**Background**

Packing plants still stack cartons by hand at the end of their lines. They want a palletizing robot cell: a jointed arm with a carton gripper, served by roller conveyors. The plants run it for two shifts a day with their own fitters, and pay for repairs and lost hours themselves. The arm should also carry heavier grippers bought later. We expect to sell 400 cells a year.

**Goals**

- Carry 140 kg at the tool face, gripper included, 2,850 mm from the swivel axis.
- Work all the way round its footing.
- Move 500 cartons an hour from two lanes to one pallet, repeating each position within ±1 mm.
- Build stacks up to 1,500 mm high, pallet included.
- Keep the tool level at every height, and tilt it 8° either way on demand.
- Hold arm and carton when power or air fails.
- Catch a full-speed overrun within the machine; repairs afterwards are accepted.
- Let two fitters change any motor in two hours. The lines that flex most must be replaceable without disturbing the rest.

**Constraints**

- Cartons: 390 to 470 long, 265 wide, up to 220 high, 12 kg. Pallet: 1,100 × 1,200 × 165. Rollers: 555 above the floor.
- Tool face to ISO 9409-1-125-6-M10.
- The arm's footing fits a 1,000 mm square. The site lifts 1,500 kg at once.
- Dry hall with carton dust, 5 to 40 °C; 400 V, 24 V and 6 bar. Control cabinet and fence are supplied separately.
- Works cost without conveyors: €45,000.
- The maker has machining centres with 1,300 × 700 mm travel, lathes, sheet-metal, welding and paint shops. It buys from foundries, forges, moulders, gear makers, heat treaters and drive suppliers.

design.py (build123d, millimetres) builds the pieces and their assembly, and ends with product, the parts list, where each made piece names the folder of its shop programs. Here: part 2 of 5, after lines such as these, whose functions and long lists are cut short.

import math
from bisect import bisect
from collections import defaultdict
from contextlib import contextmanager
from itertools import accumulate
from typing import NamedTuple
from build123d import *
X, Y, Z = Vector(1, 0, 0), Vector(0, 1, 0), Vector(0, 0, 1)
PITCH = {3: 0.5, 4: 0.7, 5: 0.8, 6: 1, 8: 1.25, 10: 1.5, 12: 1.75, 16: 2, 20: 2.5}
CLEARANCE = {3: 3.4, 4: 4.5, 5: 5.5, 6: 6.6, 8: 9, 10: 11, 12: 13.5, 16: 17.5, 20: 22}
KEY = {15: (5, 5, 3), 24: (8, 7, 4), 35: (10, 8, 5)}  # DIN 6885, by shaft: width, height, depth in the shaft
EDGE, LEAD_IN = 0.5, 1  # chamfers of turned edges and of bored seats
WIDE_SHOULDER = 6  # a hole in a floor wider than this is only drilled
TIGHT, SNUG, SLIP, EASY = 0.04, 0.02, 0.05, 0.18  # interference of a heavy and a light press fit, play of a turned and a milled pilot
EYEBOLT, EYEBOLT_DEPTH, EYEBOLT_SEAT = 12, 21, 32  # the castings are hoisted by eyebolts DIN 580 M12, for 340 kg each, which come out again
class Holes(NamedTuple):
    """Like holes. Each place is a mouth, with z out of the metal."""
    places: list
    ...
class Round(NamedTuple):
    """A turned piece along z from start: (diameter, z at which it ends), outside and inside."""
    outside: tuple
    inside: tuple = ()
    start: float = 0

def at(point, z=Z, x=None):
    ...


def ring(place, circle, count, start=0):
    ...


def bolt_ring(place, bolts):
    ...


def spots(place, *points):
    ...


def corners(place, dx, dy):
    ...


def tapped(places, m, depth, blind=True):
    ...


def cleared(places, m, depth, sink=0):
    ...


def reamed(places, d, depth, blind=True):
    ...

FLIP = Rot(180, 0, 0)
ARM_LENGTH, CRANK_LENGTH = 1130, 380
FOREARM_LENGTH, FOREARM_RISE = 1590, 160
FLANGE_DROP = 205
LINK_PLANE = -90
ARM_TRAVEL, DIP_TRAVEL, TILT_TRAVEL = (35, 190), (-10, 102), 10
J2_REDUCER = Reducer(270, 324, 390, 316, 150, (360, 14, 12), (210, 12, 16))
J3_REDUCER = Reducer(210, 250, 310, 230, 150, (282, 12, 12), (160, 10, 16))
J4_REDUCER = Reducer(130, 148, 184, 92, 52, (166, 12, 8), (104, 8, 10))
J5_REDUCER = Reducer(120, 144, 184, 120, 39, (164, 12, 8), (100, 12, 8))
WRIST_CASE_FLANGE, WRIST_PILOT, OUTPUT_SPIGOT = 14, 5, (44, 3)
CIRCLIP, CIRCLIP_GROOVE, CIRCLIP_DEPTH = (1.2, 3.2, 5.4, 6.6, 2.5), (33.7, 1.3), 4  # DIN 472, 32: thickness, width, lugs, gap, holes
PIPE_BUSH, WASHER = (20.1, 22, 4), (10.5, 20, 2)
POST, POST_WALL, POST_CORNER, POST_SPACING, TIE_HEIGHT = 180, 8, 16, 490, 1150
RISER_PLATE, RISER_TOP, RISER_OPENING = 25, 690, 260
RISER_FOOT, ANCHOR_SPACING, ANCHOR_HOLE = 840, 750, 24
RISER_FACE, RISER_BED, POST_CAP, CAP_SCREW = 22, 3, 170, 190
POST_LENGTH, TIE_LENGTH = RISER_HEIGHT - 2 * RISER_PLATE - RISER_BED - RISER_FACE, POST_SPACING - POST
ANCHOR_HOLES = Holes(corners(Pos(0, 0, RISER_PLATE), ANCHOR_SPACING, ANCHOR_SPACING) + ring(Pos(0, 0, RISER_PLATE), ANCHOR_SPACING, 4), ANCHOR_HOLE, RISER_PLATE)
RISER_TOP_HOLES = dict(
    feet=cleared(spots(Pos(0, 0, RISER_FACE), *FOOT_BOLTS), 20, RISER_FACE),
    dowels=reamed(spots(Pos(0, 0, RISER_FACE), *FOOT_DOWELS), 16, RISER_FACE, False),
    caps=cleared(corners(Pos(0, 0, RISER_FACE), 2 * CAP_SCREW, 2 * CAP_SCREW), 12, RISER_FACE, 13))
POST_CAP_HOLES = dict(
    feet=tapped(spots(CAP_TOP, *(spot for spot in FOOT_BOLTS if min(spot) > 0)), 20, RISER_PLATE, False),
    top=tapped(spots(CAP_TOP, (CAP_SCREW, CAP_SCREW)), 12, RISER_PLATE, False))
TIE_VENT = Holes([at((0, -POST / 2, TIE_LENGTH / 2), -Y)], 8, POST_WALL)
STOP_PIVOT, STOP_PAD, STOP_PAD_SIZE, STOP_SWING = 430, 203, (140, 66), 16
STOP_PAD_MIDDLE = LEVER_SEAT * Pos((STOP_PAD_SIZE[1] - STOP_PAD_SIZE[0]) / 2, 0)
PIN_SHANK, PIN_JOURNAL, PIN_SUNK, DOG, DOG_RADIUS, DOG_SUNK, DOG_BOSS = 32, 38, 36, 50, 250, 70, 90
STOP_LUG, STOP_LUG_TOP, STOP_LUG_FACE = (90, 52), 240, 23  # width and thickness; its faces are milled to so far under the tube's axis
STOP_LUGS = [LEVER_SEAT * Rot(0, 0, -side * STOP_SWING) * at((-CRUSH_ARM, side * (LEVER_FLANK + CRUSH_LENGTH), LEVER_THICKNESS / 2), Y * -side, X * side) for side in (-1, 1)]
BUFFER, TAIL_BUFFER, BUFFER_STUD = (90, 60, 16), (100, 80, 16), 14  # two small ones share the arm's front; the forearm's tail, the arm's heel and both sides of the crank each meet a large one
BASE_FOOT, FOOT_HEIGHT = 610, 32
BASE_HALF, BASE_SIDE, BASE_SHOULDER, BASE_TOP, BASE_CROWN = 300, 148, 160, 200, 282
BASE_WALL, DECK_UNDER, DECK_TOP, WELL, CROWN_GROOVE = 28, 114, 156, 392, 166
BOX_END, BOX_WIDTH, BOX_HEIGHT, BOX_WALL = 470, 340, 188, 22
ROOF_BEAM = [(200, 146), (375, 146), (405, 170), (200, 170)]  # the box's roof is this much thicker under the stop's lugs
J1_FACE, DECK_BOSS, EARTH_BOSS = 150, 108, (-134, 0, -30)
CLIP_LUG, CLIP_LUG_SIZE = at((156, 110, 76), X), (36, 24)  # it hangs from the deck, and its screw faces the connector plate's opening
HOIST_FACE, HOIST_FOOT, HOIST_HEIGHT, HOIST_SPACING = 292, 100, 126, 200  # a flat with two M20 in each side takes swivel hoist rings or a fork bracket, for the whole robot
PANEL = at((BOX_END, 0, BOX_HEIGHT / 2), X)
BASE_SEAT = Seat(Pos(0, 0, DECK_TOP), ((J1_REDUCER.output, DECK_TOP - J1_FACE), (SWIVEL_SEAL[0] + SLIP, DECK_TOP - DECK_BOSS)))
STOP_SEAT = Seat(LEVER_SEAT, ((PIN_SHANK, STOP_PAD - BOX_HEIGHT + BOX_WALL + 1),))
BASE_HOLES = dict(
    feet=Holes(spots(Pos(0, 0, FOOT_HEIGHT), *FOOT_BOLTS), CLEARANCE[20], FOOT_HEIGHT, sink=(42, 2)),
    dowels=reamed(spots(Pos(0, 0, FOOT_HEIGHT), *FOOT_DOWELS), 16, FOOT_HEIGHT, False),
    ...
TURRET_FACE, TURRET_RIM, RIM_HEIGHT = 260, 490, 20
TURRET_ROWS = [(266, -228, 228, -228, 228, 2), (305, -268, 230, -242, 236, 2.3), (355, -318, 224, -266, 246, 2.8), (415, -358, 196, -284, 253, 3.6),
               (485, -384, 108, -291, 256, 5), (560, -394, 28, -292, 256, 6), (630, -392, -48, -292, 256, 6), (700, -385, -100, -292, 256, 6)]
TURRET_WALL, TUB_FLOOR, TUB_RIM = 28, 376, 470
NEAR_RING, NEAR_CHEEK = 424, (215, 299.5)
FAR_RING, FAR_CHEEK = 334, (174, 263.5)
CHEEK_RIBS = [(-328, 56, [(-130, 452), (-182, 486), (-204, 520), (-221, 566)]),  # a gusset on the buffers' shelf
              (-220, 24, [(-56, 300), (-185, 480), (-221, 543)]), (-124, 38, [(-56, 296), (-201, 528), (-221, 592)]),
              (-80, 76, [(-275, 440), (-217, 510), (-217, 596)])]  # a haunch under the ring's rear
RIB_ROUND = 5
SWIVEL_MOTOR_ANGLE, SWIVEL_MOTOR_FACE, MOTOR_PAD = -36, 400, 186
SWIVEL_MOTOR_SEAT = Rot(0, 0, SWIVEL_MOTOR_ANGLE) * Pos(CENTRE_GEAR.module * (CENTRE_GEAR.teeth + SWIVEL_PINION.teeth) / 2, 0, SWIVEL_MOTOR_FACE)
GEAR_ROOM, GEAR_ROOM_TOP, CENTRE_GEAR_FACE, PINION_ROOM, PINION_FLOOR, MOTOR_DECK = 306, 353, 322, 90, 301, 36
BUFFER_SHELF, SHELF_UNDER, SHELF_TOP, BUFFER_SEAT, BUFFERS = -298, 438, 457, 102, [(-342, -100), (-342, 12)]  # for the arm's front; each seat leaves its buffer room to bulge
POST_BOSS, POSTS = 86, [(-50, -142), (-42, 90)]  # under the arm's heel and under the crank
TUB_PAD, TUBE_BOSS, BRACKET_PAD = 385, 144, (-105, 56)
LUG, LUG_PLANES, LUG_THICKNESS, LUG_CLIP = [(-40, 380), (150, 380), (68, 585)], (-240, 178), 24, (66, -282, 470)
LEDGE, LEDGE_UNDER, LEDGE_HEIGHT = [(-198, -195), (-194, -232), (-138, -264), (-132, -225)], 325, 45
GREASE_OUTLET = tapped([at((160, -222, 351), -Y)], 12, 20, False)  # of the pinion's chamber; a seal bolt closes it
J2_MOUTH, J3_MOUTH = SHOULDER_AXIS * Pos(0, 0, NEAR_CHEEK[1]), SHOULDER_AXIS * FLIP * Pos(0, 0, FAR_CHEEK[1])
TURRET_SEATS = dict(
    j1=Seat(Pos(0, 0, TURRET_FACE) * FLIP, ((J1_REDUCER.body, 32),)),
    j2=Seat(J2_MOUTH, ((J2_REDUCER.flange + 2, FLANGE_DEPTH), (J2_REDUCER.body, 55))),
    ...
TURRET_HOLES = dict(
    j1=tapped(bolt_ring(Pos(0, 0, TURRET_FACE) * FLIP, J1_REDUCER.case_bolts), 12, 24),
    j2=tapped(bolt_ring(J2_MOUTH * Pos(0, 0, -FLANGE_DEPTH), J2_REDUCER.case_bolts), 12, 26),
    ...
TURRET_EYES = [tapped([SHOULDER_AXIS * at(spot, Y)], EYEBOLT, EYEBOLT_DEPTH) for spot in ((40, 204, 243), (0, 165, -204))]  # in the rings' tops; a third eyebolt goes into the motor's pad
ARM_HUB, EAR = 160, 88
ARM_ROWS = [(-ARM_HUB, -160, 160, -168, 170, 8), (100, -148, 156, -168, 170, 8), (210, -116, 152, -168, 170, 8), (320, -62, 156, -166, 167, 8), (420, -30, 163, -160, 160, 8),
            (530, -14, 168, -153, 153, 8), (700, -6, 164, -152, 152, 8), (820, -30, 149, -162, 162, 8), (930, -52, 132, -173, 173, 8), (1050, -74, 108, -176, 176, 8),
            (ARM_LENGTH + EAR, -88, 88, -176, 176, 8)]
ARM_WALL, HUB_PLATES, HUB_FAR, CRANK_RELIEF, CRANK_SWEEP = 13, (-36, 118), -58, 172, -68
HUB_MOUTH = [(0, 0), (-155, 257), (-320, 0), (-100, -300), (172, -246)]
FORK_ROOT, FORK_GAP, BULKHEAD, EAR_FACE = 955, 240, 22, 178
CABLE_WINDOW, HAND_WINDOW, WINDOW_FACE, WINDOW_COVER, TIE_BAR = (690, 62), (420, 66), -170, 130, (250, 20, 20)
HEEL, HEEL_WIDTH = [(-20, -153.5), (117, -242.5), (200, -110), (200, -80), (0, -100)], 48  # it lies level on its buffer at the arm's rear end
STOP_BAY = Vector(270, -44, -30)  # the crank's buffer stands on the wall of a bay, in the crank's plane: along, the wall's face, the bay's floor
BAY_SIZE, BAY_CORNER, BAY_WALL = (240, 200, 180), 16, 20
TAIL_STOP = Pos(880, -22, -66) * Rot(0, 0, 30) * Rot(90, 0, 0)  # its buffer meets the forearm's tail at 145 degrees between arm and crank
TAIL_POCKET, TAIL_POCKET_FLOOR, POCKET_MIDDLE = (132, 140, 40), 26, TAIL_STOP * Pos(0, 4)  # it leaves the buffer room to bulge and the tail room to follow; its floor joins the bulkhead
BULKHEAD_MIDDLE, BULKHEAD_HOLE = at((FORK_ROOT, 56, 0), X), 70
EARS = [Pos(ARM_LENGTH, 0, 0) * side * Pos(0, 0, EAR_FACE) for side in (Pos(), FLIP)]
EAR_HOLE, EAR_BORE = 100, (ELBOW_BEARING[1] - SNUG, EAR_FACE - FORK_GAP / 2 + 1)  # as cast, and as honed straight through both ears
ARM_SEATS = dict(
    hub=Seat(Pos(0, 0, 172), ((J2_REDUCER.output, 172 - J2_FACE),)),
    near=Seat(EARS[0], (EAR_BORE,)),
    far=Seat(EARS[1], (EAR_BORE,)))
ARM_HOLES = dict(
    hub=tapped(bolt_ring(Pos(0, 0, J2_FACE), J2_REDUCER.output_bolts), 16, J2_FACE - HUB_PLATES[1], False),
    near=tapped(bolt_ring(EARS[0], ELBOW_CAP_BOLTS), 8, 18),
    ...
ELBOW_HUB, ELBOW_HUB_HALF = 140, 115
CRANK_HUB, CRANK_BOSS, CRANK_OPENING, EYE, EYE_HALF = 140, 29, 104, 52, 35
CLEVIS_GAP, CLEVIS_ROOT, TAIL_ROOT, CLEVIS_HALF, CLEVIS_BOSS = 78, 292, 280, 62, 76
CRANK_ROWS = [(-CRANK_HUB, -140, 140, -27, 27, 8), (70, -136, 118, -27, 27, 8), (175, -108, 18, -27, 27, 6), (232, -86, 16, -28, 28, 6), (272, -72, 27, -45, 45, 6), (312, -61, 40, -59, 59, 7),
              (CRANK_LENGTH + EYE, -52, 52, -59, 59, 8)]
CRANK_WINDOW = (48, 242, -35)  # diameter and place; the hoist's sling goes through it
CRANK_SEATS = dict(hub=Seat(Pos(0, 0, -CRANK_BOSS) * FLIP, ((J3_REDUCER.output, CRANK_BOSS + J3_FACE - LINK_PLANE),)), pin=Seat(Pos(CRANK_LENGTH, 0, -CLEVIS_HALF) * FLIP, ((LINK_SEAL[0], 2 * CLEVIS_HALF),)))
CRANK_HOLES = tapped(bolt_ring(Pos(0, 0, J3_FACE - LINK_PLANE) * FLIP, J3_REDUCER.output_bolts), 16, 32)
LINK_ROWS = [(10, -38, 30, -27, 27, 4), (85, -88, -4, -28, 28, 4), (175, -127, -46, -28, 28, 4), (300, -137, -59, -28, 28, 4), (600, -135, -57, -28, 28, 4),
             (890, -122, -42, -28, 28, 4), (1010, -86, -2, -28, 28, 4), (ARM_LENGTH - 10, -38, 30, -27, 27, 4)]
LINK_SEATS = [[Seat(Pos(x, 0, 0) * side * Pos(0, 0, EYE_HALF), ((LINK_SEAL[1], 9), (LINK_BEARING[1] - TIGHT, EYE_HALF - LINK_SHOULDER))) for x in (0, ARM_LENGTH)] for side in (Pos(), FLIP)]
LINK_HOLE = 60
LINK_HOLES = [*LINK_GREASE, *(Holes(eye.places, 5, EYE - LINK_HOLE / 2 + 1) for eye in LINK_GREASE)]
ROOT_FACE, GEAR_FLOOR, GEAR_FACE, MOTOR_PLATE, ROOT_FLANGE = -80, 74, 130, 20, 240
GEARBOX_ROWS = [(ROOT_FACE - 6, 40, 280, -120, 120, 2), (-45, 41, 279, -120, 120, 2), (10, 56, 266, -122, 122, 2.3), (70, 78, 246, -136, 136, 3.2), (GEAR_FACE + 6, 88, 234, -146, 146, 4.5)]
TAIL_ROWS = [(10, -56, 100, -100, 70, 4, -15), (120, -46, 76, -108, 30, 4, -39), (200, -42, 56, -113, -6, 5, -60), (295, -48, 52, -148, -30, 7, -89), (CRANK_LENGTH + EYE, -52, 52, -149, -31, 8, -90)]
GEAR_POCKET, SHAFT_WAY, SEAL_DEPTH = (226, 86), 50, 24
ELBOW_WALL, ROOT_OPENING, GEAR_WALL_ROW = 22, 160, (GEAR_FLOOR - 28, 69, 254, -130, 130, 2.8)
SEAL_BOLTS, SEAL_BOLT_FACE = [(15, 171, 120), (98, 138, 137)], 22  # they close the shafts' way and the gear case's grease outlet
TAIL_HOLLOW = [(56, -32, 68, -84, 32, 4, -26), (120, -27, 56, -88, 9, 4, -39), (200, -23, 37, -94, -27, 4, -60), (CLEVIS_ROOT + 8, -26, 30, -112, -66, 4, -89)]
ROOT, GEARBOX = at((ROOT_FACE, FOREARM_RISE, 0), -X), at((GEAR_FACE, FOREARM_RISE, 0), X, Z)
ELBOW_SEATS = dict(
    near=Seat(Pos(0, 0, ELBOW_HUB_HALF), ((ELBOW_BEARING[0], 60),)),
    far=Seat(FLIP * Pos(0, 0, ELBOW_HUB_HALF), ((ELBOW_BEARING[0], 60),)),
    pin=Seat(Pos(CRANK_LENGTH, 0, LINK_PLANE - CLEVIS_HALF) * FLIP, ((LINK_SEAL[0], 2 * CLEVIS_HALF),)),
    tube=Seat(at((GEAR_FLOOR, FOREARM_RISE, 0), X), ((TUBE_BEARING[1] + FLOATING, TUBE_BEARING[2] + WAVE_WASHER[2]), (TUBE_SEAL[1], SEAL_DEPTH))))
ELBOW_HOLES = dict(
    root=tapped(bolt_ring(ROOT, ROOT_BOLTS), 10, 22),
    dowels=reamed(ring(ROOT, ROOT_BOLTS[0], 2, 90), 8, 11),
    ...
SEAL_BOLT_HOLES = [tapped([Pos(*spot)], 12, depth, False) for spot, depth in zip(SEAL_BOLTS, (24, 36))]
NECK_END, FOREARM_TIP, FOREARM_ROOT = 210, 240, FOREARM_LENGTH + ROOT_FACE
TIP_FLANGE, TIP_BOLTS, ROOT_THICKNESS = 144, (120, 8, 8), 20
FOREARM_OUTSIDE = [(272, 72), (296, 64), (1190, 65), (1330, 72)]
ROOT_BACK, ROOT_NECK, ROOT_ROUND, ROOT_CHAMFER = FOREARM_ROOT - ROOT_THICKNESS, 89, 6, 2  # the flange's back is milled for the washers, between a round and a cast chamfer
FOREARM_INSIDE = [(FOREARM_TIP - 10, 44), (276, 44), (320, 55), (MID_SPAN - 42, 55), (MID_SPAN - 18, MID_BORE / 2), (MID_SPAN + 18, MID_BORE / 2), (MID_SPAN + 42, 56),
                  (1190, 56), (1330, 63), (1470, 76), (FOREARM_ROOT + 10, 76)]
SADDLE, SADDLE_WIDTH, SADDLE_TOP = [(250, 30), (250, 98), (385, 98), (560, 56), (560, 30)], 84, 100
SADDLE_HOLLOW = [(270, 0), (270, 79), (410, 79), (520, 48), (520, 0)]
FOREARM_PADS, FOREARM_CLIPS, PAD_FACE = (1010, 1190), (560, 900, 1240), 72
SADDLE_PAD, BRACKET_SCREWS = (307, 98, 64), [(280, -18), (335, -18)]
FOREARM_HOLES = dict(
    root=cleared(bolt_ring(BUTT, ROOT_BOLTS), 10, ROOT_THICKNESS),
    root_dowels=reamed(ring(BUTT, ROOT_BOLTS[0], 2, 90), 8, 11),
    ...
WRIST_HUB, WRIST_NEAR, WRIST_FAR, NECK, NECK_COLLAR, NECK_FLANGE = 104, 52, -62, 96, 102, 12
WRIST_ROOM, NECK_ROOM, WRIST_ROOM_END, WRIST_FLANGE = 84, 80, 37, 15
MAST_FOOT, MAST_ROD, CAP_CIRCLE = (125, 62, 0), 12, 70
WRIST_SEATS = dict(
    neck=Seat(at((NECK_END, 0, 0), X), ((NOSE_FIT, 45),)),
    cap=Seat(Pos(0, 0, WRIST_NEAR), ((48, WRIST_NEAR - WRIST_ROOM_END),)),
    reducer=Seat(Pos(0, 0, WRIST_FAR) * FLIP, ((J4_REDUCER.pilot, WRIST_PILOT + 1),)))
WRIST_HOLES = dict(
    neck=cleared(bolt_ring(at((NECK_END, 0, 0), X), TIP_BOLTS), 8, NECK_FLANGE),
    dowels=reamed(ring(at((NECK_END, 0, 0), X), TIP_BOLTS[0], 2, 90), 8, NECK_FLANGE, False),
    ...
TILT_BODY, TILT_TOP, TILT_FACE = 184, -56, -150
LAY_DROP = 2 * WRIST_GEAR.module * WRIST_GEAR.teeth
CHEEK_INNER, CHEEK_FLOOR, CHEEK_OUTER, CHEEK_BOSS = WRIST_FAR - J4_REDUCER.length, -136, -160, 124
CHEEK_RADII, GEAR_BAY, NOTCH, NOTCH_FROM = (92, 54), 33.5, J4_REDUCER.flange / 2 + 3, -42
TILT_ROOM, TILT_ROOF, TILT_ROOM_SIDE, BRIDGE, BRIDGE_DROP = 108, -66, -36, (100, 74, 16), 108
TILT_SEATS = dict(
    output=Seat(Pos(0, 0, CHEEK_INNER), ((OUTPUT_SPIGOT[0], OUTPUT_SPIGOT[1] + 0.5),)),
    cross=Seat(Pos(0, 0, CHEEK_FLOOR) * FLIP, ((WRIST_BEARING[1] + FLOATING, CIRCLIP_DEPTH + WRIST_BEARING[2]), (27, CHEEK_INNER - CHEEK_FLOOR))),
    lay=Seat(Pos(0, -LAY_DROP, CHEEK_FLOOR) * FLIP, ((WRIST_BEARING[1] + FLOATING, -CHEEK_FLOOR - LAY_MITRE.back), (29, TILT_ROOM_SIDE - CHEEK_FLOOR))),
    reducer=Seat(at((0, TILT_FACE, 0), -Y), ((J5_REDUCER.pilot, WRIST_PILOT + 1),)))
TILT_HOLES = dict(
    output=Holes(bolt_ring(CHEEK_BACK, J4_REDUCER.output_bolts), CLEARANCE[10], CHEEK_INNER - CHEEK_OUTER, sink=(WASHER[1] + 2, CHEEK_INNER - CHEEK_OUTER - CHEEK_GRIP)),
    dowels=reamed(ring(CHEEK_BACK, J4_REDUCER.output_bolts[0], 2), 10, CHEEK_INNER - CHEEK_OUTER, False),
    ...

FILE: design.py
# Tool flange, ISO 9409-1-125-6-M10: z runs up from the tool face
FLANGE_THICKNESS = FLANGE_DROP + TILT_FACE - J5_REDUCER.length
TOOL_CIRCLE, TOOL_RECESS = 125, 80
TOOL_FLANGE = Round(((160, FLANGE_THICKNESS),), ((TOOL_RECESS, 8), (PIPE_BUSH[1], FLANGE_THICKNESS - 3.5), (OUTPUT_SPIGOT[0], FLANGE_THICKNESS)))
TOOL_FLANGE_HOLES = dict(
    output=cleared(bolt_ring(FLIP, J5_REDUCER.output_bolts), 8, FLANGE_THICKNESS, 8.5),
    tool=tapped(ring(FLIP, TOOL_CIRCLE, 6, 30), 10, FLANGE_THICKNESS, False),
    dowel=reamed([FLIP * Pos(-TOOL_CIRCLE / 2, 0, 0)], 10, FLANGE_THICKNESS, False))

# Hose frame and bracket
MAST_BEND, MAST_THREAD = 30, 28
MAST = [(125, 44, 0), (125, 130, 0), (184, 538, 0), (-58, 538, 0), (-46, 420, 0), (-46, 420, 60)]
HOSE_BRACKET, HOSE_BRACKET_PLANE, HOSE_BRACKET_SHEET, HOSE_BRACKET_FOOT = [(256, 12), (282, 132), (296, 132), (358, 20)], 26, 4, 62
HOSE_PORTS = (312, 40), (294, 76)  # air and signals part here, so that the wrist's loop can be changed alone

# Gripper: z runs up from the tool face
ADAPTER_HEIGHT = 48
ADAPTER = Round(((146, 0), (TOOL_RECESS - SLIP, 6)), ((68, 6),), -ADAPTER_HEIGHT)
ADAPTER_PORT = at((73, 0, -34), X)
SWIVEL_BODY, SWIVEL_HEAD, SWIVEL_OUTLETS, SWIVEL_EARS, SWIVEL_EAR = 40, -31, -39, 54, 5  # the rotary joint in the adapter
SWIVEL_THREADS = tapped(ring(Pos(0, 0, -ADAPTER_HEIGHT) * FLIP, SWIVEL_EARS, 2, 90), 4, SWIVEL_EAR, False)
ADAPTER_HOLES = [cleared(ring(Pos(), TOOL_CIRCLE, 6, 30), 10, ADAPTER_HEIGHT), reamed([Pos(-TOOL_CIRCLE / 2, 0, 0)], 10, 11), Holes([ADAPTER_PORT], 22, 44)]
TOP_PLATE = (310, 220, 15)
RAIL, RAIL_LENGTH, RAIL_SPACING, RAIL_SCREWS = (40, 80), 800, 280, 170
RAIL_TOP = -ADAPTER_HEIGHT - TOP_PLATE[2]
GUIDE, GUIDE_SPACING, GUIDE_DROP, END_PLATE = 30, 160, 47, 10
GUIDE_HEIGHT = RAIL_TOP - GUIDE_DROP
JAW_THICKNESS, FIXED_JAW, MOVING_JAW, JAW_STROKE = 12, 165, -105, 115  # open, finger tips and fixed jaw each clear the carton by 31
JAW_OUTLINE = [(116, 40), (116, -70), (155, -70), (200, -138), (200, -474)]  # half of it, from the guides' height
JAW_PAD, JAW_PAD_CORNER, JAW_PAD_MIDDLE = (396, 330, 3), 6, -307  # the rubber facing of the fixed jaw
CYLINDER_SPACING, CYLINDER, CYLINDER_STROKE, CYLINDER_SCREWS = 58, 54, 125, 38  # ISO 15552, bore 40
CYLINDER_END, PISTON = 40, 25
CYLINDER_LENGTH = 2 * CYLINDER_END + PISTON + CYLINDER_STROKE
HUB_FLANGE, HUB_SCREWS = 74, 60
JAW_HUB = Round(((HUB_FLANGE, 10), (46, 60)), ((GUIDE + SLIP, 60),))
JAW_HUB_HOLES = dict(flange=cleared(ring(Pos(0, 0, 10), HUB_SCREWS, 4, 45), 6, 10), pin=reamed([at((0, -23, 40), -Y)], 8, 46, False))
RIB, RIB_SPACING, RIB_TOP, RIB_SCREWS = (16, 290, 12), 150, -135, 220
FINGERS, FINGER_PITCH, FINGER_WIDTH, FINGER_SHEET, FINGER_DROP, FINGER_REACH = 7, 64, 20, 6, 500, 70
FINGER_SCREWS = [(x, -458) for x in (-160, -32, 32, 160)]
VALVE, VALVE_AT, VALVE_SCREWS = (36, 90, 70), -190, 104
GUIDES, CYLINDERS = [(s * GUIDE_SPACING / 2, 0) for s in (-1, 1)], [(s * CYLINDER_SPACING / 2, 0) for s in (-1, 1)]
RIBS = [(s * RIB_SPACING / 2, RIB_TOP - RIB[1] / 2) for s in (-1, 1)]
JAW_BACK = Pos(0, 0, JAW_THICKNESS)
JAW_THREADS = tapped([h for p in spots(JAW_BACK, *GUIDES) for h in ring(p, HUB_SCREWS, 4, 45)]
                     + [h for p in spots(JAW_BACK, *RIBS) for h in ring(p, RIB_SCREWS, 2, 90)], 6, JAW_THICKNESS, False)
FIXED_JAW_HOLES = cleared([h for p in spots(JAW_BACK, *CYLINDERS) for h in corners(p, CYLINDER_SCREWS, CYLINDER_SCREWS)], 6, JAW_THICKNESS, 6.5)
MOVING_JAW_HOLES = [cleared(spots(JAW_BACK, *CYLINDERS), 12, JAW_THICKNESS), tapped(spots(JAW_BACK, *FINGER_SCREWS), 6, JAW_THICKNESS, False)]
TOP_PLATE_HOLES = dict(
    flange=cleared(ring(FLIP, TOOL_CIRCLE, 6, 30), 10, TOP_PLATE[2]),
    swivel=cleared(ring(FLIP, SWIVEL_EARS, 2, 90), 4, TOP_PLATE[2]),
    rails=cleared(corners(Pos(0, 0, TOP_PLATE[2]), RAIL_SPACING, RAIL_SCREWS), 8, TOP_PLATE[2]))
RAIL_HOLES = dict(
    top=tapped([at((0, RAIL[1] / 2, s * RAIL_SCREWS / 2), Y) for s in (-1, 1)], 8, 18),
    valve=tapped([at((0, RAIL[1] / 2, -VALVE_AT + s * VALVE_SCREWS / 2), Y) for s in (-1, 1)], 5, 12),
    clip=tapped([at((0, -RAIL[1] / 2, 20), -Y)], 6, 12),
    ends=tapped([side * Pos(0, y, RAIL_LENGTH / 2) for side in (Pos(), FLIP) for y in (-20, 20)], 8, 20))
END_PLATE_HOLES = dict(rails=cleared(corners(Pos(0, 0, END_PLATE), RAIL_SPACING, 40), 8, END_PLATE), guides=cleared(spots(Pos(0, RAIL[1] / 2 - GUIDE_DROP, END_PLATE), *GUIDES), 10, END_PLATE))
GUIDE_HOLES = [tapped([side * Pos(0, 0, RAIL_LENGTH / 2) for side in (Pos(), FLIP)], 10, 20), reamed([at((0, -GUIDE / 2, -FIXED_JAW - JAW_THICKNESS - 40), -Y)], 8, GUIDE, False)]
RIB_HOLES = cleared(ring(Pos(0, 0, RIB[2]), RIB_SCREWS, 2, 90), 6, RIB[2], 6)
CYLINDER_THREADS = tapped(corners(FLIP, CYLINDER_SCREWS, CYLINDER_SCREWS), 6, 16)
CYLINDER_PORTS = [at((0, -CYLINDER / 2 - 16, z), -Y) for z in (24, CYLINDER_LENGTH - 24)]
VALVE_PORTS = dict(supply=at((11, VALVE[1] / 2 + 10, 24), Y), coil=at((-11, VALVE[1] / 2 + 10, 35), Y),
                   **{f"out{k}": at((VALVE[0] / 2 + 10, y, 24), X) for k, y in enumerate((33, 11, -11, -33))})

# The cell
HELD_CARTON, CARTON, PALLET, PALLET_AT = (390, FIXED_JAW - JAW_PAD[2] - MOVING_JAW, 215), (470, 264, 220), (1110, 1200, 165), (-525, -1062)
HELD_UNDERSIDE = GUIDE_HEIGHT - FINGER_DROP + FINGER_SHEET
ROLLER_TOP, FOOT_RISE, LANE_PROUD, LINE_PROUD = 555, 140, 12, 5  # the lanes' rollers stand so far over their channels that the open fingers clear these
LANES, LANE_WIDTH, LANE_FROM, LANE_TO, LANE_LEGS, LANE_STOP = (-872, -142), 486, -1735, -5260, (-1790, -3380, -4690), -4305
PICK_ROLLERS = [-1800 - 2 * FINGER_PITCH * k for k in range(5)]  # two fingers dip into each gap
LANE_ROLLER, LANE_ROLLERS = 57, PICK_ROLLERS + [-2428 - 112 * k for k in range(17)] + [-4390 - 102 * k for k in range(9)]
LINE_WIDTH, LINE_FROM, LINE_TO, LINE_LEGS = 1306, -2960, 110, (-2840, -1745, -1080, -520)
SWITCH_BOX, SWITCH_BOX_AT = (90, 190, 155), (-LINE_WIDTH / 2 - 15, -955, 770)
LINE_ROLLER, LINE_ROLLERS = 60, [-2890 + 146 * k for k in range(21)]
LAYERS = [[(-924, -1407, 90, ()), (-628, -1407, 90, ()), (-229, -1510, 0, ()), (-229, -1214, 0, ()), (-821, -1008, 0, ()), (-821, -712, 0, ()), (-422, -815, 90, ()), (-126, -815, 90, ())],
          [(-821, -1510, 0, (1, 2)), (-821, -1214, 0, (1, 2, 5)), (-422, -1407, 90, (2, 3, 4)), (-126, -1407, 90, (3, 4))]]  # x, y, turn, the cartons under it; they stand 32 apart, for the fixed jaw and its ribs
CHANNEL, AXLE, LANE_DEPTH, LINE_DEPTH, LINE_GUARDS = 26, 12, 93, 120, ((-2725, -2360), (-1500, -1140))
LANE_UNDER, LINE_UNDER = ROLLER_TOP - LANE_PROUD - LANE_DEPTH, ROLLER_TOP - LINE_PROUD - LINE_DEPTH
GUSSET, GUIDE_POSTS, LINE_SEAMS = 3, (-2780, -1880, -1220), (-2215, -1610)
LANE_TIE, LANE_TIES, REFLECTOR_AT = (LANES[1] - LANES[0] - LANE_WIDTH, 110, 40), (-3990, LANE_STOP), -2200


# ---------------------------------------------------------------- shapes that many pieces share

def section(x, y0, y1, z0, z1, n, mid, slope):
    """The outline across x: an ellipse at n = 2, nearly square at 8. Both halves lean in from mid by the draft."""
    y, half, edges = (y0 + y1) / 2, (y1 - y0) / 2, []
    turns = [k * math.pi / 400 for k in range(401)]
    rise = [math.sin(t) ** (2 / n) if 0 < k < 400 else 0 for k, t in enumerate(turns)]
    for high in (z1 - mid, z0 - mid):
        lean = min(slope * abs(high), 0.6 * half)
        fine = [Vector(x, y + (half - lean * r) * math.copysign(abs(math.cos(t)) ** (2 / n), math.cos(t)), mid + high * r) for t, r in zip(turns, rise)]
        run = [0, *accumulate((b - a).length for a, b in zip(fine, fine[1:]))]
        marks = [(bisect(run, s := run[-1] * k / 16) - 1, s) for k in range(1, 16)]
        points = [fine[0], *(fine[i] + (fine[i + 1] - fine[i]) * ((s - run[i]) / (run[i + 1] - run[i])) for i, s in marks), fine[-1]]
        ways = [Vector(0, -lean, way * high).normalized() * (run[-1] / 16) for way in (1, -1)]
        edges.append(Edge.make_spline(points, ways, parameters=list(range(17)), scale=False))
    return Wire(edges)


def barrel(row, radius):
    """Rows that close an end round an axis along z."""
    x, y0, y1, z0, z1, n, mid = row
    y, rows = (y0 + y1) / 2, []
    for f in (0.12, 0.2, 0.3, 0.4, 0.5, 0.6, 0.7, 0.8, 0.87, 0.93, 0.97, 0.99, 1):
        tall = 1 - 0.5 * (1 - f) ** 4
        rows.append((x + radius * (1 - math.sqrt(1 - f * f)), y + (y0 - y) * f, y + (y1 - y) * f, mid + (z0 - mid) * tall, mid + (z1 - mid) * tall, n, mid))
    return rows


def even(rows):
    """Rows at even steps, on curves that pass through the given ones without overshoot."""
    steps = [math.hypot(b[0] - a[0], max(abs(v - u) for u, v in zip(a[1:5], b[1:5]))) for a, b in zip(rows, rows[1:])]
    rates = [[(v - u) / h for u, v in zip(a, b)] for a, b, h in zip(rows, rows[1:], steps)]
    slopes = [rates[0], *([2 * p * q / (p + q) if p * q > 0 else 0 for p, q in zip(a, b)] for a, b in zip(rates, rates[1:])), rates[-1]]
    out, count = [], min(max(round(sum(steps) / 22), 10), 48)
    for i in range(count):
        s, k = i * sum(steps) / (count - 1), 0
        while k < len(steps) - 1 and s > steps[k]:
            s, k = s - steps[k], k + 1
        t, h = s / steps[k], steps[k]
        out.append([(1 + 2 * t) * (1 - t) ** 2 * a + t * (1 - t) ** 2 * h * p + t * t * (3 - 2 * t) * b + t * t * (t - 1) * h * q
                    for a, b, p, q in zip(rows[k], rows[k + 1], slopes[k], slopes[k + 1])])
    return out


def sculpted(rows, wall=0, start=0, end=0, plane=Plane.XY, draft=1.5):
    """A casting's smooth body through rows (x, y0, y1, z0, z1, n, mid), with barrel ends of these radii; with wall, the room inside it."""
    rows = [(*r, 0)[:7] for r in rows]
    around = lambda table, k: (table[max(k - 1, 0)], table[min(k + 1, len(table) - 1)])
    slant = lambda a, b, i: math.hypot(1, (b[i] - a[i]) / (b[0] - a[0]))
    rows = [(r[0], *(r[i] + wall * slant(*around(rows, k), i) * (1 if i % 2 else -1) for i in range(1, 5)), *r[5:]) for k, r in enumerate(rows)]
    rows = even((barrel(rows[0], start) if start else rows[:1]) + rows[1:-1] + (barrel(rows[-1], -end)[::-1] if end else rows[-1:]))
    steep = [min(max(slant(*around(rows, k), 1), slant(*around(rows, k), 2)), 4) for k in range(len(rows))]
    return Solid.make_loft([plane * section(*r, math.tan(math.radians(draft)) * s) for r, s in zip(rows, steep)])


def spun(points, blend=0):
    """A solid of revolution about z from (radius, z) points; blend rounds the gentle kinks of its outline."""
    with BuildPart(mode=Mode.PRIVATE) as solid:
        with BuildSketch(Plane.XZ) as outline:
            Polygon(*points, align=None)
            if blend:
                turn = lambda a, b, c: (Vector(b) - Vector(a)).get_angle(Vector(c) - Vector(b))
                kinks = [Vector(b) for a, b, c in zip(points, points[1:], points[2:]) if 1 < turn(a, b, c) < 60]
                fillet([v for v in outline.vertices() if any((Vector(v) - k).length < 0.01 for k in kinks)], blend)
        revolve(axis=Axis.Z)
    return solid.part


def spindle(outline, blend=0):
    """A solid of revolution about x from (along, radius) points."""
    return at((0, 0, 0), X, -Y) * spun([(0, outline[0][0]), *[(r, x) for x, r in outline], (0, outline[-1][0])], blend)


def rod(d, z0, z1, place=Pos()):
    return place * Solid.make_cylinder(d / 2, z1 - z0, Plane.XY.offset(z0))


def block(x0, x1, y0, y1, z0, z1):
    return Solid.make_box(abs(x1 - x0), abs(y1 - y0), z1 - z0, Plane((min(x0, x1), min(y0, y1), z0)))


def boss(place, d, depth, stock=0):
    """A drafted boss whose face lies at place."""
    return place * Solid.make_cone(d / 2 + 0.05 * depth, d / 2 - 0.05 * stock, depth + stock, Plane.XY.offset(-depth))


def drum(d, half, stock=0):
    """A hub about z, drafted both ways from its middle."""
    rim, end = d / 2 - 0.025 * (half + stock), half + stock
    return spun([(0, -end), (rim, -end), (d / 2, 0), (rim, end), (0, end)])


def waist(d, half, place=Pos()):
    """A cast hole along z, drafted both ways from its middle."""
    return place * spun([(0, -half), (d / 2 + 0.06 * half, -half), (d / 2, 0), (d / 2 + 0.06 * half, half), (0, half)])


def fork_gap(root, gap, radius, z=0):
    """The slot between two ears, open toward +x."""
    with BuildPart(mode=Mode.PRIVATE) as slot:
        with BuildSketch(Plane.XZ), Locations((root + 200, z)):
            RectangleRounded(400, gap, radius)
        extrude(amount=220, both=True)
    return slot.part


def steps_outline(steps, start, side):
    """(radius, z) points of turned steps, with a chamfer on each outer corner. side: 1 outside, -1 in a bore."""
    points, z = [], start
    for k, (d, end) in enumerate(steps):
        r = d / 2
        proud = lambda other: not 0 <= other < len(steps) or 2 * EDGE < side * (d - steps[other][0]) <= (math.inf if side > 0 else 2 * WIDE_SHOULDER)
        points += [(r - side * EDGE, z), (r, z + EDGE)] if d and proud(k - 1) else [(r, z)]
        points += [(r, end - EDGE), (r - side * EDGE, end)] if d and proud(k + 1) else [(r, end)]
        z = end
    return points


def outlines(piece):
    """The outer and the inner outline of a turned piece, both rising in z."""
    end, inside = piece.outside[-1][1], piece.inside
    if not inside or inside[-1][1] < end:
        inside = (*inside, (0, end))
    return steps_outline(piece.outside, piece.start, 1), steps_outline(inside, piece.start, -1)


def turned(piece):
    outside, inside = outlines(piece)
    return spun(outside + inside[::-1])


def drilled_depth(holes):
    """How deep the drill's full diameter goes."""
    return holes.depth + holes.blind * {"drill": 0, "ream": 2, "tap": 2.5 * PITCH.get(holes.d, 0)}[holes.kind]


def each(table):
    return list(table.values()) if isinstance(table, dict) else table if isinstance(table, list) else [table]


def drill(*tables):
    """Cuts holes into the piece being built. Threads stand at their major diameter."""
    cutters = []
    for holes in (h for table in tables for h in each(table)):
        r = holes.d / 2
        points = [(0, 1), (holes.sink[0] / 2, 1), (holes.sink[0] / 2, -holes.sink[1]), (r, -holes.sink[1])] if holes.sink else [(0, 0.2), (r, 0.2)]
        if holes.blind:
            core, floor = (r - PITCH[holes.d] / 2 if holes.kind == "tap" else r - 0.04), drilled_depth(holes)
            points += [(r, -holes.depth), (core, -holes.depth), (core, -floor), (0, -floor - 0.6 * core)]
        else:
            points += [(r, -holes.depth - 0.2), (0, -holes.depth - 0.2)]
        cutter = spun(points)
        cutters += [place * cutter for place in holes.places]
    add(cutters, mode=Mode.SUBTRACT)


def bore(*tables):
    """Cuts seats, each with a lead-in, into the piece being built."""
    for seat in (s for table in tables for s in each(table)):
        mouth = seat.steps[0][0] / 2 + LEAD_IN
        points, z = [(0, 0.5), (mouth + 0.5, 0.5)], -LEAD_IN
        for d, depth in seat.steps:
            points += [(d / 2, z), (d / 2, -depth)]
            z = -depth
        add(seat.place * spun(points + [(0, z)]), mode=Mode.SUBTRACT)


def lathe_piece(piece, *holes):
    with BuildPart() as part:
        add(turned(piece))
        if holes:
            drill(*holes)
    return part.part


def make_key(shaft, length, z=0):
    """A round-ended key as it lies in its shaft, on +x."""
    width, height, depth = KEY[shaft]
    with BuildPart(mode=Mode.PRIVATE) as key:
        with BuildSketch(Plane((shaft / 2 - depth, 0, z), x_dir=Z, z_dir=X)):
            SlotOverall(length, width)
        extrude(amount=height)
    return key.part


def keyway_top(shaft):
    return shaft / 2 - KEY[shaft][2] + KEY[shaft][1] + 0.3


def hub_keyway(shaft, z0, z1):
    return Solid.make_box(keyway_top(shaft), KEY[shaft][0], z1 - z0, Plane((0, -KEY[shaft][0] / 2, z0)))


# ---------------------------------------------------------------- castings
# Each has its outside, with stock on the faces that are machined, and the room that its cores leave.

def octagon(half, side):
    return [(half, -side), (half, side), (side, half), (-side, half), (-half, side), (-half, -side), (-side, -half), (side, -half)]


def base_outside(stock=0):
    with BuildPart() as base:
        with BuildSketch() as plinth:
            Polygon(*octagon(BASE_HALF, BASE_SIDE), align=None)
            fillet(plinth.vertices(), 40)
        extrude(amount=BASE_SHOULDER, taper=2)
        fillet(base.edges().group_by(Axis.Z)[-1], 12)
        with BuildPart() as box:
            with BuildSketch(), Locations((BOX_END - 100, 0)):
                Rectangle(300, BOX_WIDTH)
            extrude(amount=BOX_HEIGHT, taper=1.5)
            fillet(box.edges().group_by(Axis.Z)[-1].filter_by(Axis.X), 8)
            split(bisect_by=Plane.YZ.offset(BOX_END + stock), keep=Keep.BOTTOM)
        add(spun([(0, 100), (BASE_CROWN, 100), (BASE_CROWN - 6, BASE_TOP - 12), (BASE_CROWN - 20, BASE_TOP), (0, BASE_TOP)], 12))
        with BuildSketch():
            RectangleRounded(BASE_FOOT, BASE_FOOT, 16)
        extrude(amount=FOOT_HEIGHT, taper=2)
        with BuildSketch(Plane(STOP_PAD_MIDDLE).offset(BOX_HEIGHT - STOP_PAD)):
            SlotOverall(*STOP_PAD_SIZE)
        extrude(amount=STOP_PAD + stock - BOX_HEIGHT, taper=3)
        for lug in STOP_LUGS:
            middle = (lug * Pos(0, 0, -STOP_LUG[1] / 2)).position
            with BuildSketch(Plane((middle.X, middle.Y, 0), x_dir=Plane(lug).x_dir, z_dir=Z)):
                RectangleRounded(STOP_LUG[0] + 12, STOP_LUG[1] + 17, 14)
            extrude(amount=STOP_LUG_TOP, taper=1.5)
        if stock:
            extrude(base.faces().sort_by(Axis.Z)[0], stock)
    return base.part


def base_room(stock=0):
    with BuildPart() as room:
        with BuildSketch(Plane.XY.offset(-10)) as hollow:
            Polygon(*octagon(BASE_HALF - BASE_WALL, BASE_SIDE - 12), align=None)
            fillet(hollow.vertices(), 40)
        extrude(amount=DECK_UNDER + 10, taper=3)
        fillet(room.edges().group_by(Axis.Z)[-1], 15)
        add(spun([(WELL / 2 + 22, DECK_UNDER - 10), (BASE_CROWN - 26, DECK_UNDER - 10), (BASE_CROWN - 32, CROWN_GROOVE - 6), (BASE_CROWN - 38, CROWN_GROOVE),
                  (WELL / 2 + 32, CROWN_GROOVE), (WELL / 2 + 26, CROWN_GROOVE - 6)]))
        with BuildPart():
            with BuildSketch(Plane(PANEL).offset(10)):
                RectangleRounded(BOX_WIDTH - 2 * BOX_WALL - 6, BOX_HEIGHT - 2 * BOX_WALL, 14)
            extrude(amount=-300)
            add(rod(2 * BASE_CROWN - 88, 0, BOX_HEIGHT), mode=Mode.SUBTRACT)
            with BuildSketch(Plane.XZ):
                Polygon(*ROOF_BEAM, align=None)
            extrude(amount=BOX_WIDTH / 2, both=True, mode=Mode.SUBTRACT)
        add([boss(Pos(0, 0, DECK_BOSS) * FLIP, 284, 20, stock), boss(BASE_HOLES["earth"].places[0], 32, 28)], mode=Mode.SUBTRACT)
        with BuildSketch(Plane(CLIP_LUG)), Locations((0, (DECK_UNDER - CLIP_LUG.position.Z) / 2)):
            SlotCenterToCenter(DECK_UNDER - CLIP_LUG.position.Z + 4, CLIP_LUG_SIZE[0], rotation=90)
        extrude(amount=-CLIP_LUG_SIZE[1], mode=Mode.SUBTRACT)
    return room.part


def base_well():
    return spun([(0, DECK_TOP), (WELL / 2 - 8, DECK_TOP), (WELL / 2 - 2, DECK_TOP + 6), (WELL / 2, BASE_TOP + 1), (0, BASE_TOP + 1)], 6)


def make_base():
    with BuildPart() as base:
        add(base_outside())
        add([base_room(), base_well()], mode=Mode.SUBTRACT)
        add([lug * block(-STOP_LUG[0] / 2 - 5, STOP_LUG[0] / 2 + 5, -STOP_LUG_FACE, 40, z, z + 10) for lug in STOP_LUGS for z in (0, -STOP_LUG[1] - 10)], mode=Mode.SUBTRACT)
        add([block(-HOIST_SPACING, HOIST_SPACING, side * HOIST_FACE, side * BASE_HALF, HOIST_FOOT, BASE_TOP) for side in (-1, 1)], mode=Mode.SUBTRACT)
        bore(BASE_SEAT, STOP_SEAT)
        drill(BASE_HOLES)
    return base.part


UPRIGHT = Plane((0, 0, 0), x_dir=Z, z_dir=Y)


def cheek_ribs():
    """They run out on the ring's face, and end in the middle of the tub's wall."""
    with BuildPart(mode=Mode.PRIVATE) as ribs:
        for x, thickness, edge in CHEEK_RIBS:
            with BuildPart() as rib:
                with BuildSketch(Plane.YZ.offset(x)):
                    Polygon((-NEAR_CHEEK[1], edge[0][1]), *edge, (-NEAR_CHEEK[1], edge[-1][1]), align=None)
                extrude(amount=thickness / 2, both=True)
                fillet(rib.edges().filter_by(Plane.XY, reverse=True).filter_by(Axis.Z, reverse=True), RIB_ROUND)
        add(sculpted(TURRET_ROWS[:-1], TURRET_WALL / 2, plane=UPRIGHT), mode=Mode.INTERSECT)
    return ribs.part

def turret_outside(stock=0):
    between = Pos(0, (FAR_CHEEK[0] - NEAR_CHEEK[0]) / 2, 0)
    with BuildPart() as turret:
        add(sculpted(TURRET_ROWS, plane=UPRIGHT))
        with BuildSketch(Plane.XY.offset(LEDGE_UNDER)) as ledge:
            Polygon(*LEDGE, align=None)
            fillet(ledge.vertices(), 6)
        extrude(amount=LEDGE_HEIGHT)
        with BuildPart(mode=Mode.SUBTRACT):
            add(sculpted(TURRET_ROWS[1:-1], TURRET_WALL, plane=UPRIGHT))
            add([rod(GEAR_ROOM + 2 * TURRET_WALL, TURRET_FACE, TUB_FLOOR), block(-400, BUFFER_SHELF, -300, 300, SHELF_UNDER, TUB_RIM + 4)], mode=Mode.SUBTRACT)
        with BuildSketch(Plane.YZ), Locations((between.position.Y, TUB_RIM + 200)):
            RectangleRounded(FAR_CHEEK[0] + NEAR_CHEEK[0], 400, 20)
        extrude(amount=500, both=True, mode=Mode.SUBTRACT)
        with BuildSketch(Plane.XY.offset(SWIVEL_MOTOR_FACE + 8)), Locations(between):
            RectangleRounded(-2 * BUFFER_SHELF - 10, FAR_CHEEK[0] + NEAR_CHEEK[0], 50)
        extrude(amount=200, mode=Mode.SUBTRACT)
        with BuildSketch(*[Plane.XZ.offset(-y) for y in LUG_PLANES]) as lug:
            Polygon(*LUG, align=None)
            fillet(lug.vertices().sort_by(Axis.Y)[-1], 24)
        extrude(amount=-LUG_THICKNESS)
        add(rod(250, -6, 200, SWIVEL_MOTOR_SEAT), mode=Mode.SUBTRACT)
        for mouth, d, cheek in ((J2_MOUTH, NEAR_RING, NEAR_CHEEK), (J3_MOUTH, FAR_RING, FAR_CHEEK)):
            wide = cheek[1] - cheek[0]
            add(mouth * spun([(0, -wide), (d / 2 - 4, -wide), (d / 2 + 0.025 * (wide - 6), 6 - wide), (d / 2 - 0.025 * stock, stock), (0, stock)]))
        add(spun([(0, TURRET_FACE - stock), (TURRET_RIM / 2, TURRET_FACE - stock), (TURRET_RIM / 2, TURRET_FACE + RIM_HEIGHT), (200, TURRET_FACE + RIM_HEIGHT + 22), (0, TURRET_FACE + RIM_HEIGHT + 22)]))
        with BuildPart() as pad:
            with BuildSketch(Plane(SWIVEL_MOTOR_SEAT).offset(stock)):
                RectangleRounded(MOTOR_PAD, MOTOR_PAD, 26)
            extrude(amount=TURRET_FACE + 10 - SWIVEL_MOTOR_FACE - stock)
            fillet(pad.edges().group_by(Axis.Z)[0], 20)
        with BuildSketch(Plane.XY.offset(TUB_PAD + stock)):
            Circle(TUBE_BOSS / 2)
            with Locations((BRACKET_PAD[0] + 25, BRACKET_PAD[1])):
                RectangleRounded(124, 92, 12)
        extrude(amount=-20)
        add([boss(TURRET_HOLES["near_clip"].places[0], 34, 24, stock), boss(TURRET_SEATS["dog"].place, DOG_BOSS, TURRET_HOLES["dog"].depth, stock)])
        add([rod(POST_BOSS, -26, stock, place) for place in TURRET_HOLES["posts"].places])
        add(cheek_ribs())
    return turret.part


def turret_room():
    with BuildPart() as room:
        add(spun([(0, TURRET_FACE - 10), (GEAR_ROOM / 2, TURRET_FACE - 10), (GEAR_ROOM / 2, GEAR_ROOM_TOP - 4), (GEAR_ROOM / 2 - 4, GEAR_ROOM_TOP), (0, GEAR_ROOM_TOP)], 4))
        add(rod(98, TURRET_FACE, TUB_PAD + 10))
        with BuildPart() as chamber:
            with BuildSketch(Plane(SWIVEL_MOTOR_SEAT).offset(-MOTOR_DECK)):
                RectangleRounded(MOTOR_PAD - 30, MOTOR_PAD - 30, 20)
            extrude(amount=PINION_FLOOR + MOTOR_DECK - SWIVEL_MOTOR_FACE)
            fillet(chamber.edges().filter_by(Axis.Z, reverse=True), 10)
        add(rod(PINION_ROOM, -MOTOR_DECK - 5, 10, SWIVEL_MOTOR_SEAT))
    reliefs = [rod(unit.body + 6, cheek[0] - cheek[1] - 1, -54, mouth) for unit, cheek, mouth in ((J2_REDUCER, NEAR_CHEEK, J2_MOUTH), (J3_REDUCER, FAR_CHEEK, J3_MOUTH))]
    return [room.part, *reliefs]


def make_turret():
    with BuildPart() as turret:
        add(turret_outside())
        add([*turret_room(), *(rod(BUFFER_SEAT, 0, 20, place) for place in TURRET_HOLES["buffers"].places)], mode=Mode.SUBTRACT)
        add([*(rod(EYEBOLT_SEAT, 0, 15, eye.places[0]) for eye in TURRET_EYES), rod(SEAL_BOLT_FACE, 0, 15, GREASE_OUTLET.places[0])], mode=Mode.SUBTRACT)
        bore(TURRET_SEATS)
        drill(TURRET_HOLES, TURRET_EYES, GREASE_OUTLET)
    return turret.part


def crank_relief(grown=0):
    """Where the crank swings on the far side of the hub."""
    with BuildPart(mode=Mode.PRIVATE) as relief:
        add(spun([(0, HUB_FAR + grown), (CRANK_RELIEF + grown, HUB_FAR + grown), (CRANK_RELIEF + 6 + grown, -220), (0, -220)]))
        with BuildSketch(Plane.XY.offset(HUB_FAR + grown)):
            Polygon((0, -300), (420, -300), (420, CRANK_SWEEP + grown), (210, CRANK_SWEEP + grown), (0, grown), align=None)
        extrude(amount=-150, taper=-2)
    return relief.part


def stop_bay(grown=0):
    """It opens toward the rear and the far side."""
    start = STOP_BAY + Vector(-TAIL_BUFFER[0] / 2 - BAY_CORNER - grown, grown, grown)
    with BuildPart(mode=Mode.PRIVATE) as bay:
        with BuildSketch(Plane(start)):
            RectangleRounded(*BAY_SIZE[:2], BAY_CORNER + grown, align=(Align.MIN, Align.MAX))
        extrude(amount=-BAY_SIZE[2], taper=-2)
    return bay.part


def lower_arm_outside(stock=0):
    with BuildPart() as arm:
        add(sculpted(ARM_ROWS, start=ARM_HUB, end=EAR))
        add([crank_relief(), stop_bay()], mode=Mode.SUBTRACT)
        add([boss(ear, 156, 50, stock) for ear in EARS])
        add([boss(ARM_SEATS["hub"].place, 288, 50, stock), boss(Pos(*HAND_WINDOW, WINDOW_FACE) * FLIP, WINDOW_COVER + 4, 40, stock), boss(ARM_HOLES["clip"].places[0], 44, 50, stock), boss(ARM_HOLES["hoist"].places[0], 50, 40, stock)])
        with BuildSketch(Plane.XY.offset(HUB_PLATES[1])) as heel:
            Polygon(*HEEL, align=None)
            fillet(heel.vertices().sort_by(Axis.Y)[0], 8)
        extrude(amount=HEEL_WIDTH, taper=1.5)
        add(boss(TAIL_STOP, TAIL_BUFFER[0] + 10, TAIL_POCKET_FLOOR))
    return arm.part


def lower_arm_room():
    with BuildPart() as room:
        add(sculpted([(20, *ARM_ROWS[0][1:]), *ARM_ROWS[1:8], (FORK_ROOT - BULKHEAD, *ARM_ROWS[8][1:])], ARM_WALL))
        add([crank_relief(ARM_WALL + 2), stop_bay(BAY_WALL), rod(310, HUB_PLATES[1], 200), rod(14, -35, 35, at(TIE_BAR, X))], mode=Mode.SUBTRACT)
        add([rod(20, -200, 200, Pos(TIE_BAR) * Pos(side * 35, 0)) for side in (-1, 1)], mode=Mode.SUBTRACT)
        with BuildSketch(Plane(POCKET_MIDDLE).offset(-TAIL_POCKET_FLOOR)), Locations((2 * ARM_WALL, 0)):
            RectangleRounded(TAIL_POCKET[0] + 6 * ARM_WALL, TAIL_POCKET[1] + 2 * ARM_WALL, ARM_WALL)
        extrude(amount=100, mode=Mode.SUBTRACT)
        with BuildSketch(Plane(POCKET_MIDDLE)):
            RectangleRounded(*TAIL_POCKET)
        extrude(amount=TAIL_BUFFER[1])
        add(POCKET_MIDDLE * block(0, 100, -40, TAIL_POCKET[1] / 2 - 8, BULKHEAD, TAIL_BUFFER[1]))
        with BuildSketch(Plane.XY.offset(HUB_PLATES[0])):
            Polygon(*HUB_MOUTH, align=None)
            Circle(ARM_HUB - 22)
        extrude(amount=HUB_PLATES[1] - HUB_PLATES[0])
        with BuildSketch(Plane.XY.offset(-100)):
            with Locations(CABLE_WINDOW):
                SlotOverall(180, 70)
            with Locations(HAND_WINDOW):
                Circle(44)
        extrude(amount=-85)
        add([rod(BULKHEAD_HOLE, -60, 20, BULKHEAD_MIDDLE), fork_gap(FORK_ROOT, FORK_GAP, 40), rod(EAR_HOLE, -190, 190, Pos(ARM_LENGTH, 0, 0))])
    return room.part


def make_lower_arm():
    with BuildPart() as arm:
        add(lower_arm_outside())
        add(lower_arm_room(), mode=Mode.SUBTRACT)
        bore(ARM_SEATS)
        drill(ARM_HOLES)
    return arm.part


def clevis_bosses(z, stock):
    return [boss(Pos(CRANK_LENGTH, 0, z) * side * Pos(0, 0, CLEVIS_HALF), CLEVIS_BOSS, 18, stock) for side in (Pos(), FLIP)]


def crank_outside(stock=0):
    with BuildPart() as crank:
        add(sculpted(CRANK_ROWS, start=CRANK_HUB, end=EYE))
        add([*clevis_bosses(0, stock), boss(CRANK_SEATS["hub"].place, 230, 16, stock)])
        add([waist(CRANK_OPENING, 40), waist(CRANK_WINDOW[0], 70, Pos(*CRANK_WINDOW[1:]))], mode=Mode.SUBTRACT)
    return crank.part


def make_crank():
    with BuildPart() as crank:
        add(crank_outside())
        add(fork_gap(CLEVIS_ROOT, CLEVIS_GAP, 14), mode=Mode.SUBTRACT)
        bore(CRANK_SEATS)
        drill(CRANK_HOLES)
    return crank.part


def rear_link_outside(stock=0):
    with BuildPart() as link:
        add(sculpted(LINK_ROWS))
        add([Pos(x, 0, 0) * Rot(0, 0, 90) * drum(2 * EYE, EYE_HALF, stock) for x in (0, ARM_LENGTH)])
    return link.part


def make_rear_link():
    with BuildPart() as link:
        add(rear_link_outside())
        add([rod(LINK_HOLE, -50, 50, Pos(x, 0, 0)) for x in (0, ARM_LENGTH)], mode=Mode.SUBTRACT)
        bore(*LINK_SEATS)
        drill(LINK_HOLES)
    return link.part


def elbow_housing_outside(stock=0):
    with BuildPart() as housing:
        add(sculpted(GEARBOX_ROWS, draft=1) & rod(900, ROOT_FACE - stock, GEAR_FACE + stock, at((0, 0, 0), X)))
        add(sculpted(TAIL_ROWS, end=EYE))
        add(Rot(0, 0, 90) * drum(ELBOW_HUB, ELBOW_HUB_HALF, stock))
        add([*clevis_bosses(LINK_PLANE, stock), boss(ELBOW_HOLES["clip"].places[0], 40, 110, stock), boss(ELBOW_HOLES["eye"].places[0], EYEBOLT_SEAT, 12)])
    return housing.part


def elbow_housing_room():
    """The gear case with the shafts' way, the chamber in the hub, the hollow of the tail, and the clevis."""
    with BuildPart() as room:
        add(sculpted([*GEARBOX_ROWS[1:3], GEAR_WALL_ROW], ELBOW_WALL))
        add([rod(d, ROOT_FACE - 10, end, at((0, FOREARM_RISE, 0), X)) for d, end in ((ROOT_OPENING, -30), (SHAFT_WAY, GEAR_FACE))])
        with BuildSketch(Plane(GEARBOX).offset(10)):
            SlotOverall(*GEAR_POCKET)
        extrude(amount=GEAR_FLOOR - GEAR_FACE - 10)
    return [room.part, rod(68, -56, 56), sculpted(TAIL_HOLLOW), fork_gap(TAIL_ROOT, CLEVIS_GAP, 14, LINK_PLANE)]


def make_elbow_housing():
    with BuildPart() as housing:
        add(elbow_housing_outside())
        add(elbow_housing_room(), mode=Mode.SUBTRACT)
        bore(ELBOW_SEATS)
        add([rod(SEAL_BOLT_FACE, 0, 12, Pos(*spot)) for spot in SEAL_BOLTS], mode=Mode.SUBTRACT)
        drill(ELBOW_HOLES, SEAL_BOLT_HOLES)
    return housing.part


def forearm_outside(stock=0):
    with BuildPart() as forearm:
        back = ROOT_BACK - stock
        add(spindle([(FOREARM_TIP - stock, TIP_FLANGE / 2), *FOREARM_OUTSIDE, (back, ROOT_NECK), (back, ROOT_FLANGE / 2), (FOREARM_ROOT + stock, ROOT_FLANGE / 2)], 4))
        circles = lambda: forearm.edges().filter_by_position(Axis.X, back - 0.1, back + 0.1).filter_by(GeomType.CIRCLE).sort_by(SortBy.RADIUS)
        fillet(circles()[0], ROOT_ROUND)
        chamfer(circles()[-1], ROOT_CHAMFER + stock)
        with BuildPart() as saddle:
            with BuildSketch():
                Polygon(*SADDLE, align=None)
            extrude(amount=SADDLE_WIDTH / 2, both=True)
            draft([f for f in saddle.faces() if abs(f.normal_at().Y) < 0.1], Plane((0, SADDLE_TOP, 0), z_dir=Y), 4)
            fillet([e for e in saddle.edges() if e.center().Y > SADDLE[0][1] + 20], 8)
        with BuildSketch(Plane((SADDLE_PAD[0], SADDLE_TOP + stock, 0), x_dir=X, z_dir=-Y)):
            RectangleRounded(*SADDLE_PAD[1:], 6)
        extrude(amount=8 + stock, taper=-3)
        add([boss(at((x, PAD_FACE, 0), Y), 44, 20) for x in FOREARM_PADS])
        add([boss(place, 26, 25, stock) for place in FOREARM_HOLES["clips"].places])
        add(boss(FOREARM_HOLES["hoist"].places[0], 44, 40, stock))
    return forearm.part


def forearm_room():
    with BuildPart() as room:
        with BuildSketch():
            Polygon(*SADDLE_HOLLOW, align=None)
        extrude(amount=SADDLE_WIDTH / 2 - 10, both=True)
        fillet(room.edges(), 6)
        add(spindle(FOREARM_INSIDE, 30))
    return room.part


def make_forearm():
    with BuildPart() as forearm:
        add(forearm_outside())
        add(forearm_room(), mode=Mode.SUBTRACT)
        drill(FOREARM_HOLES)
    return forearm.part


def wrist_housing_outside(stock=0):
    with BuildPart() as housing:
        hub, flange, rim, back = WRIST_HUB / 2, J4_REDUCER.flange / 2, WRIST_FAR + WRIST_FLANGE, NECK_END - NECK_FLANGE
        add(Rot(0, 0, 180) * spun([(0, WRIST_FAR - stock), (flange, WRIST_FAR - stock), (flange, rim), (hub + 2, rim + 1), (hub, rim + 3),
                                   (hub, WRIST_NEAR - 3), (hub - 3 - stock, WRIST_NEAR + stock), (0, WRIST_NEAR + stock)]))
        add(spindle([(0, NECK / 2), (back - 8, NECK / 2), (back - 5, NECK_COLLAR / 2), (back - stock, NECK_COLLAR / 2), (back - stock, TIP_FLANGE / 2), (NECK_END + stock, TIP_FLANGE / 2)]))
        add(boss(at(MAST_FOOT, Y), 26, 22, stock))
    return housing.part


def wrist_housing_room():
    return [rod(WRIST_ROOM, WRIST_FAR - 10, WRIST_ROOM_END, Rot(0, 0, 180)), spindle([(0, 35), (18, 35), (26, NECK_ROOM / 2), (NECK_END - 44, NECK_ROOM / 2)])]


def make_wrist_housing():
    with BuildPart() as housing:
        add(wrist_housing_outside())
        add(wrist_housing_room(), mode=Mode.SUBTRACT)
        bore(WRIST_SEATS)
        drill(WRIST_HOLES)
    return housing.part


def cheek_outline():
    """Two circles, on the pitch axis and on the lay shaft, and their tangents."""
    upper, lower = CHEEK_RADII
    sin = (upper - lower) / LAY_DROP
    cos = math.sqrt(1 - sin * sin)
    with BuildSketch(mode=Mode.PRIVATE) as outline:
        with BuildLine():
            top = ThreePointArc((upper * cos, -upper * sin), (0, upper), (-upper * cos, -upper * sin))
            bottom = ThreePointArc((-lower * cos, -LAY_DROP - lower * sin), (0, -LAY_DROP - lower), (lower * cos, -LAY_DROP - lower * sin))
            Line(top @ 1, bottom @ 0)
            Line(bottom @ 1, top @ 0)
        make_face()
    return outline.sketch


def neck_trough(grown=0):
    """Where the wrist's neck lies when the flange is folded furthest under the forearm."""
    return rod(NECK + 8 + 2 * grown, -20, 160, Rot(0, 0, DIP_TRAVEL[0] - TILT_TRAVEL) * at((0, 0, 0), X))


def tilt_housing_outside(stock=0):
    with BuildPart() as housing:
        add(rod(TILT_BODY, TILT_FACE - stock, TILT_TOP, at((0, 0, 0), Y, -Z)))
        fillet(housing.edges().sort_by(Axis.Y)[-1], 10)
        with BuildSketch(Plane.XY.offset(NOTCH_FROM)), Locations((0, -BRIDGE_DROP)):
            RectangleRounded(*BRIDGE)
        extrude(amount=CHEEK_FLOOR - NOTCH_FROM)
        add([rod(2 * NOTCH, CHEEK_INNER - 3, NOTCH_FROM), neck_trough()], mode=Mode.SUBTRACT)
        extrude(Pos(0, 0, CHEEK_INNER - 3) * cheek_outline(), CHEEK_INNER - 3 - CHEEK_OUTER + stock, dir=-Z)
        add(rod(CHEEK_BOSS, CHEEK_FLOOR, CHEEK_INNER + stock))
    return housing.part


def tilt_housing_room(stock=0):
    with BuildPart() as room:
        add(rod(TILT_ROOM, TILT_FACE - 10, TILT_ROOF, at((0, 0, 0), Y, -Z)))
        split(bisect_by=Plane.XY.offset(TILT_ROOM_SIDE))
        add(neck_trough(7), mode=Mode.SUBTRACT)
    with BuildPart() as bay:
        with BuildSketch(Plane.XY.offset(CHEEK_FLOOR - stock)), Locations((0, -LAY_DROP / 2)):
            SlotCenterToCenter(LAY_DROP, 2 * (GEAR_BAY - stock), rotation=90)
        extrude(amount=-30)
    return [room.part, bay.part]


def make_tilt_housing():
    with BuildPart() as housing:
        add(tilt_housing_outside())
        add(tilt_housing_room(), mode=Mode.SUBTRACT)
        bore(TILT_SEATS)
        add([rod(CIRCLIP_GROOVE[0], -CIRCLIP_DEPTH, CIRCLIP_GROOVE[1] - CIRCLIP_DEPTH, TILT_SEATS[shaft].place) for shaft in ("cross", "lay")], mode=Mode.SUBTRACT)
        drill(TILT_HOLES)
    return housing.part


# ---------------------------------------------------------------- riser, plates and covers

def box_tube(length):
    with BuildPart(mode=Mode.PRIVATE) as tube:
        with BuildSketch():
            RectangleRounded(POST, POST, POST_CORNER)
            RectangleRounded(POST - 2 * POST_WALL, POST - 2 * POST_WALL, POST_CORNER - POST_WALL, mode=Mode.SUBTRACT)
        extrude(amount=length)
    return tube.part


def plate(outline, thickness, *holes):
    with BuildPart() as part:
        extrude(outline, thickness, dir=Z)
        if holes:
            drill(*holes)
    return part.part


def make_riser_post():
    return box_tube(POST_LENGTH)


def make_riser_tie():
    with BuildPart() as tie:
        add(box_tube(TIE_LENGTH))
        drill(TIE_VENT)
    return tie.part


def riser_outline(side):
    with BuildSketch() as outline:
        RectangleRounded(side, side, 25)
        Circle(RISER_OPENING / 2, mode=Mode.SUBTRACT)
    return outline.sketch


def make_riser_foot():
    return plate(riser_outline(RISER_FOOT), RISER_PLATE, ANCHOR_HOLES)


def make_riser_top():
    return plate(riser_outline(RISER_TOP), RISER_FACE, RISER_TOP_HOLES)


def post_cap_outline():
    """It leaves a ledge of the post's end for the fillet weld."""
    with BuildSketch() as outline:
        RectangleRounded(POST_CAP, POST_CAP, POST_CORNER - (POST - POST_CAP) / 2)
    return outline.sketch


def make_post_cap():
    return plate(post_cap_outline(), RISER_PLATE, POST_CAP_HOLES)


def make_resin_bed():
    with BuildPart() as bed:
        with BuildSketch():
            add(post_cap_outline())
            for holes in POST_CAP_HOLES.values():
                cut_round([(place.position.X, place.position.Y) for place in holes.places], CLEARANCE[holes.d])
        extrude(amount=RISER_BED)
    return bed.part
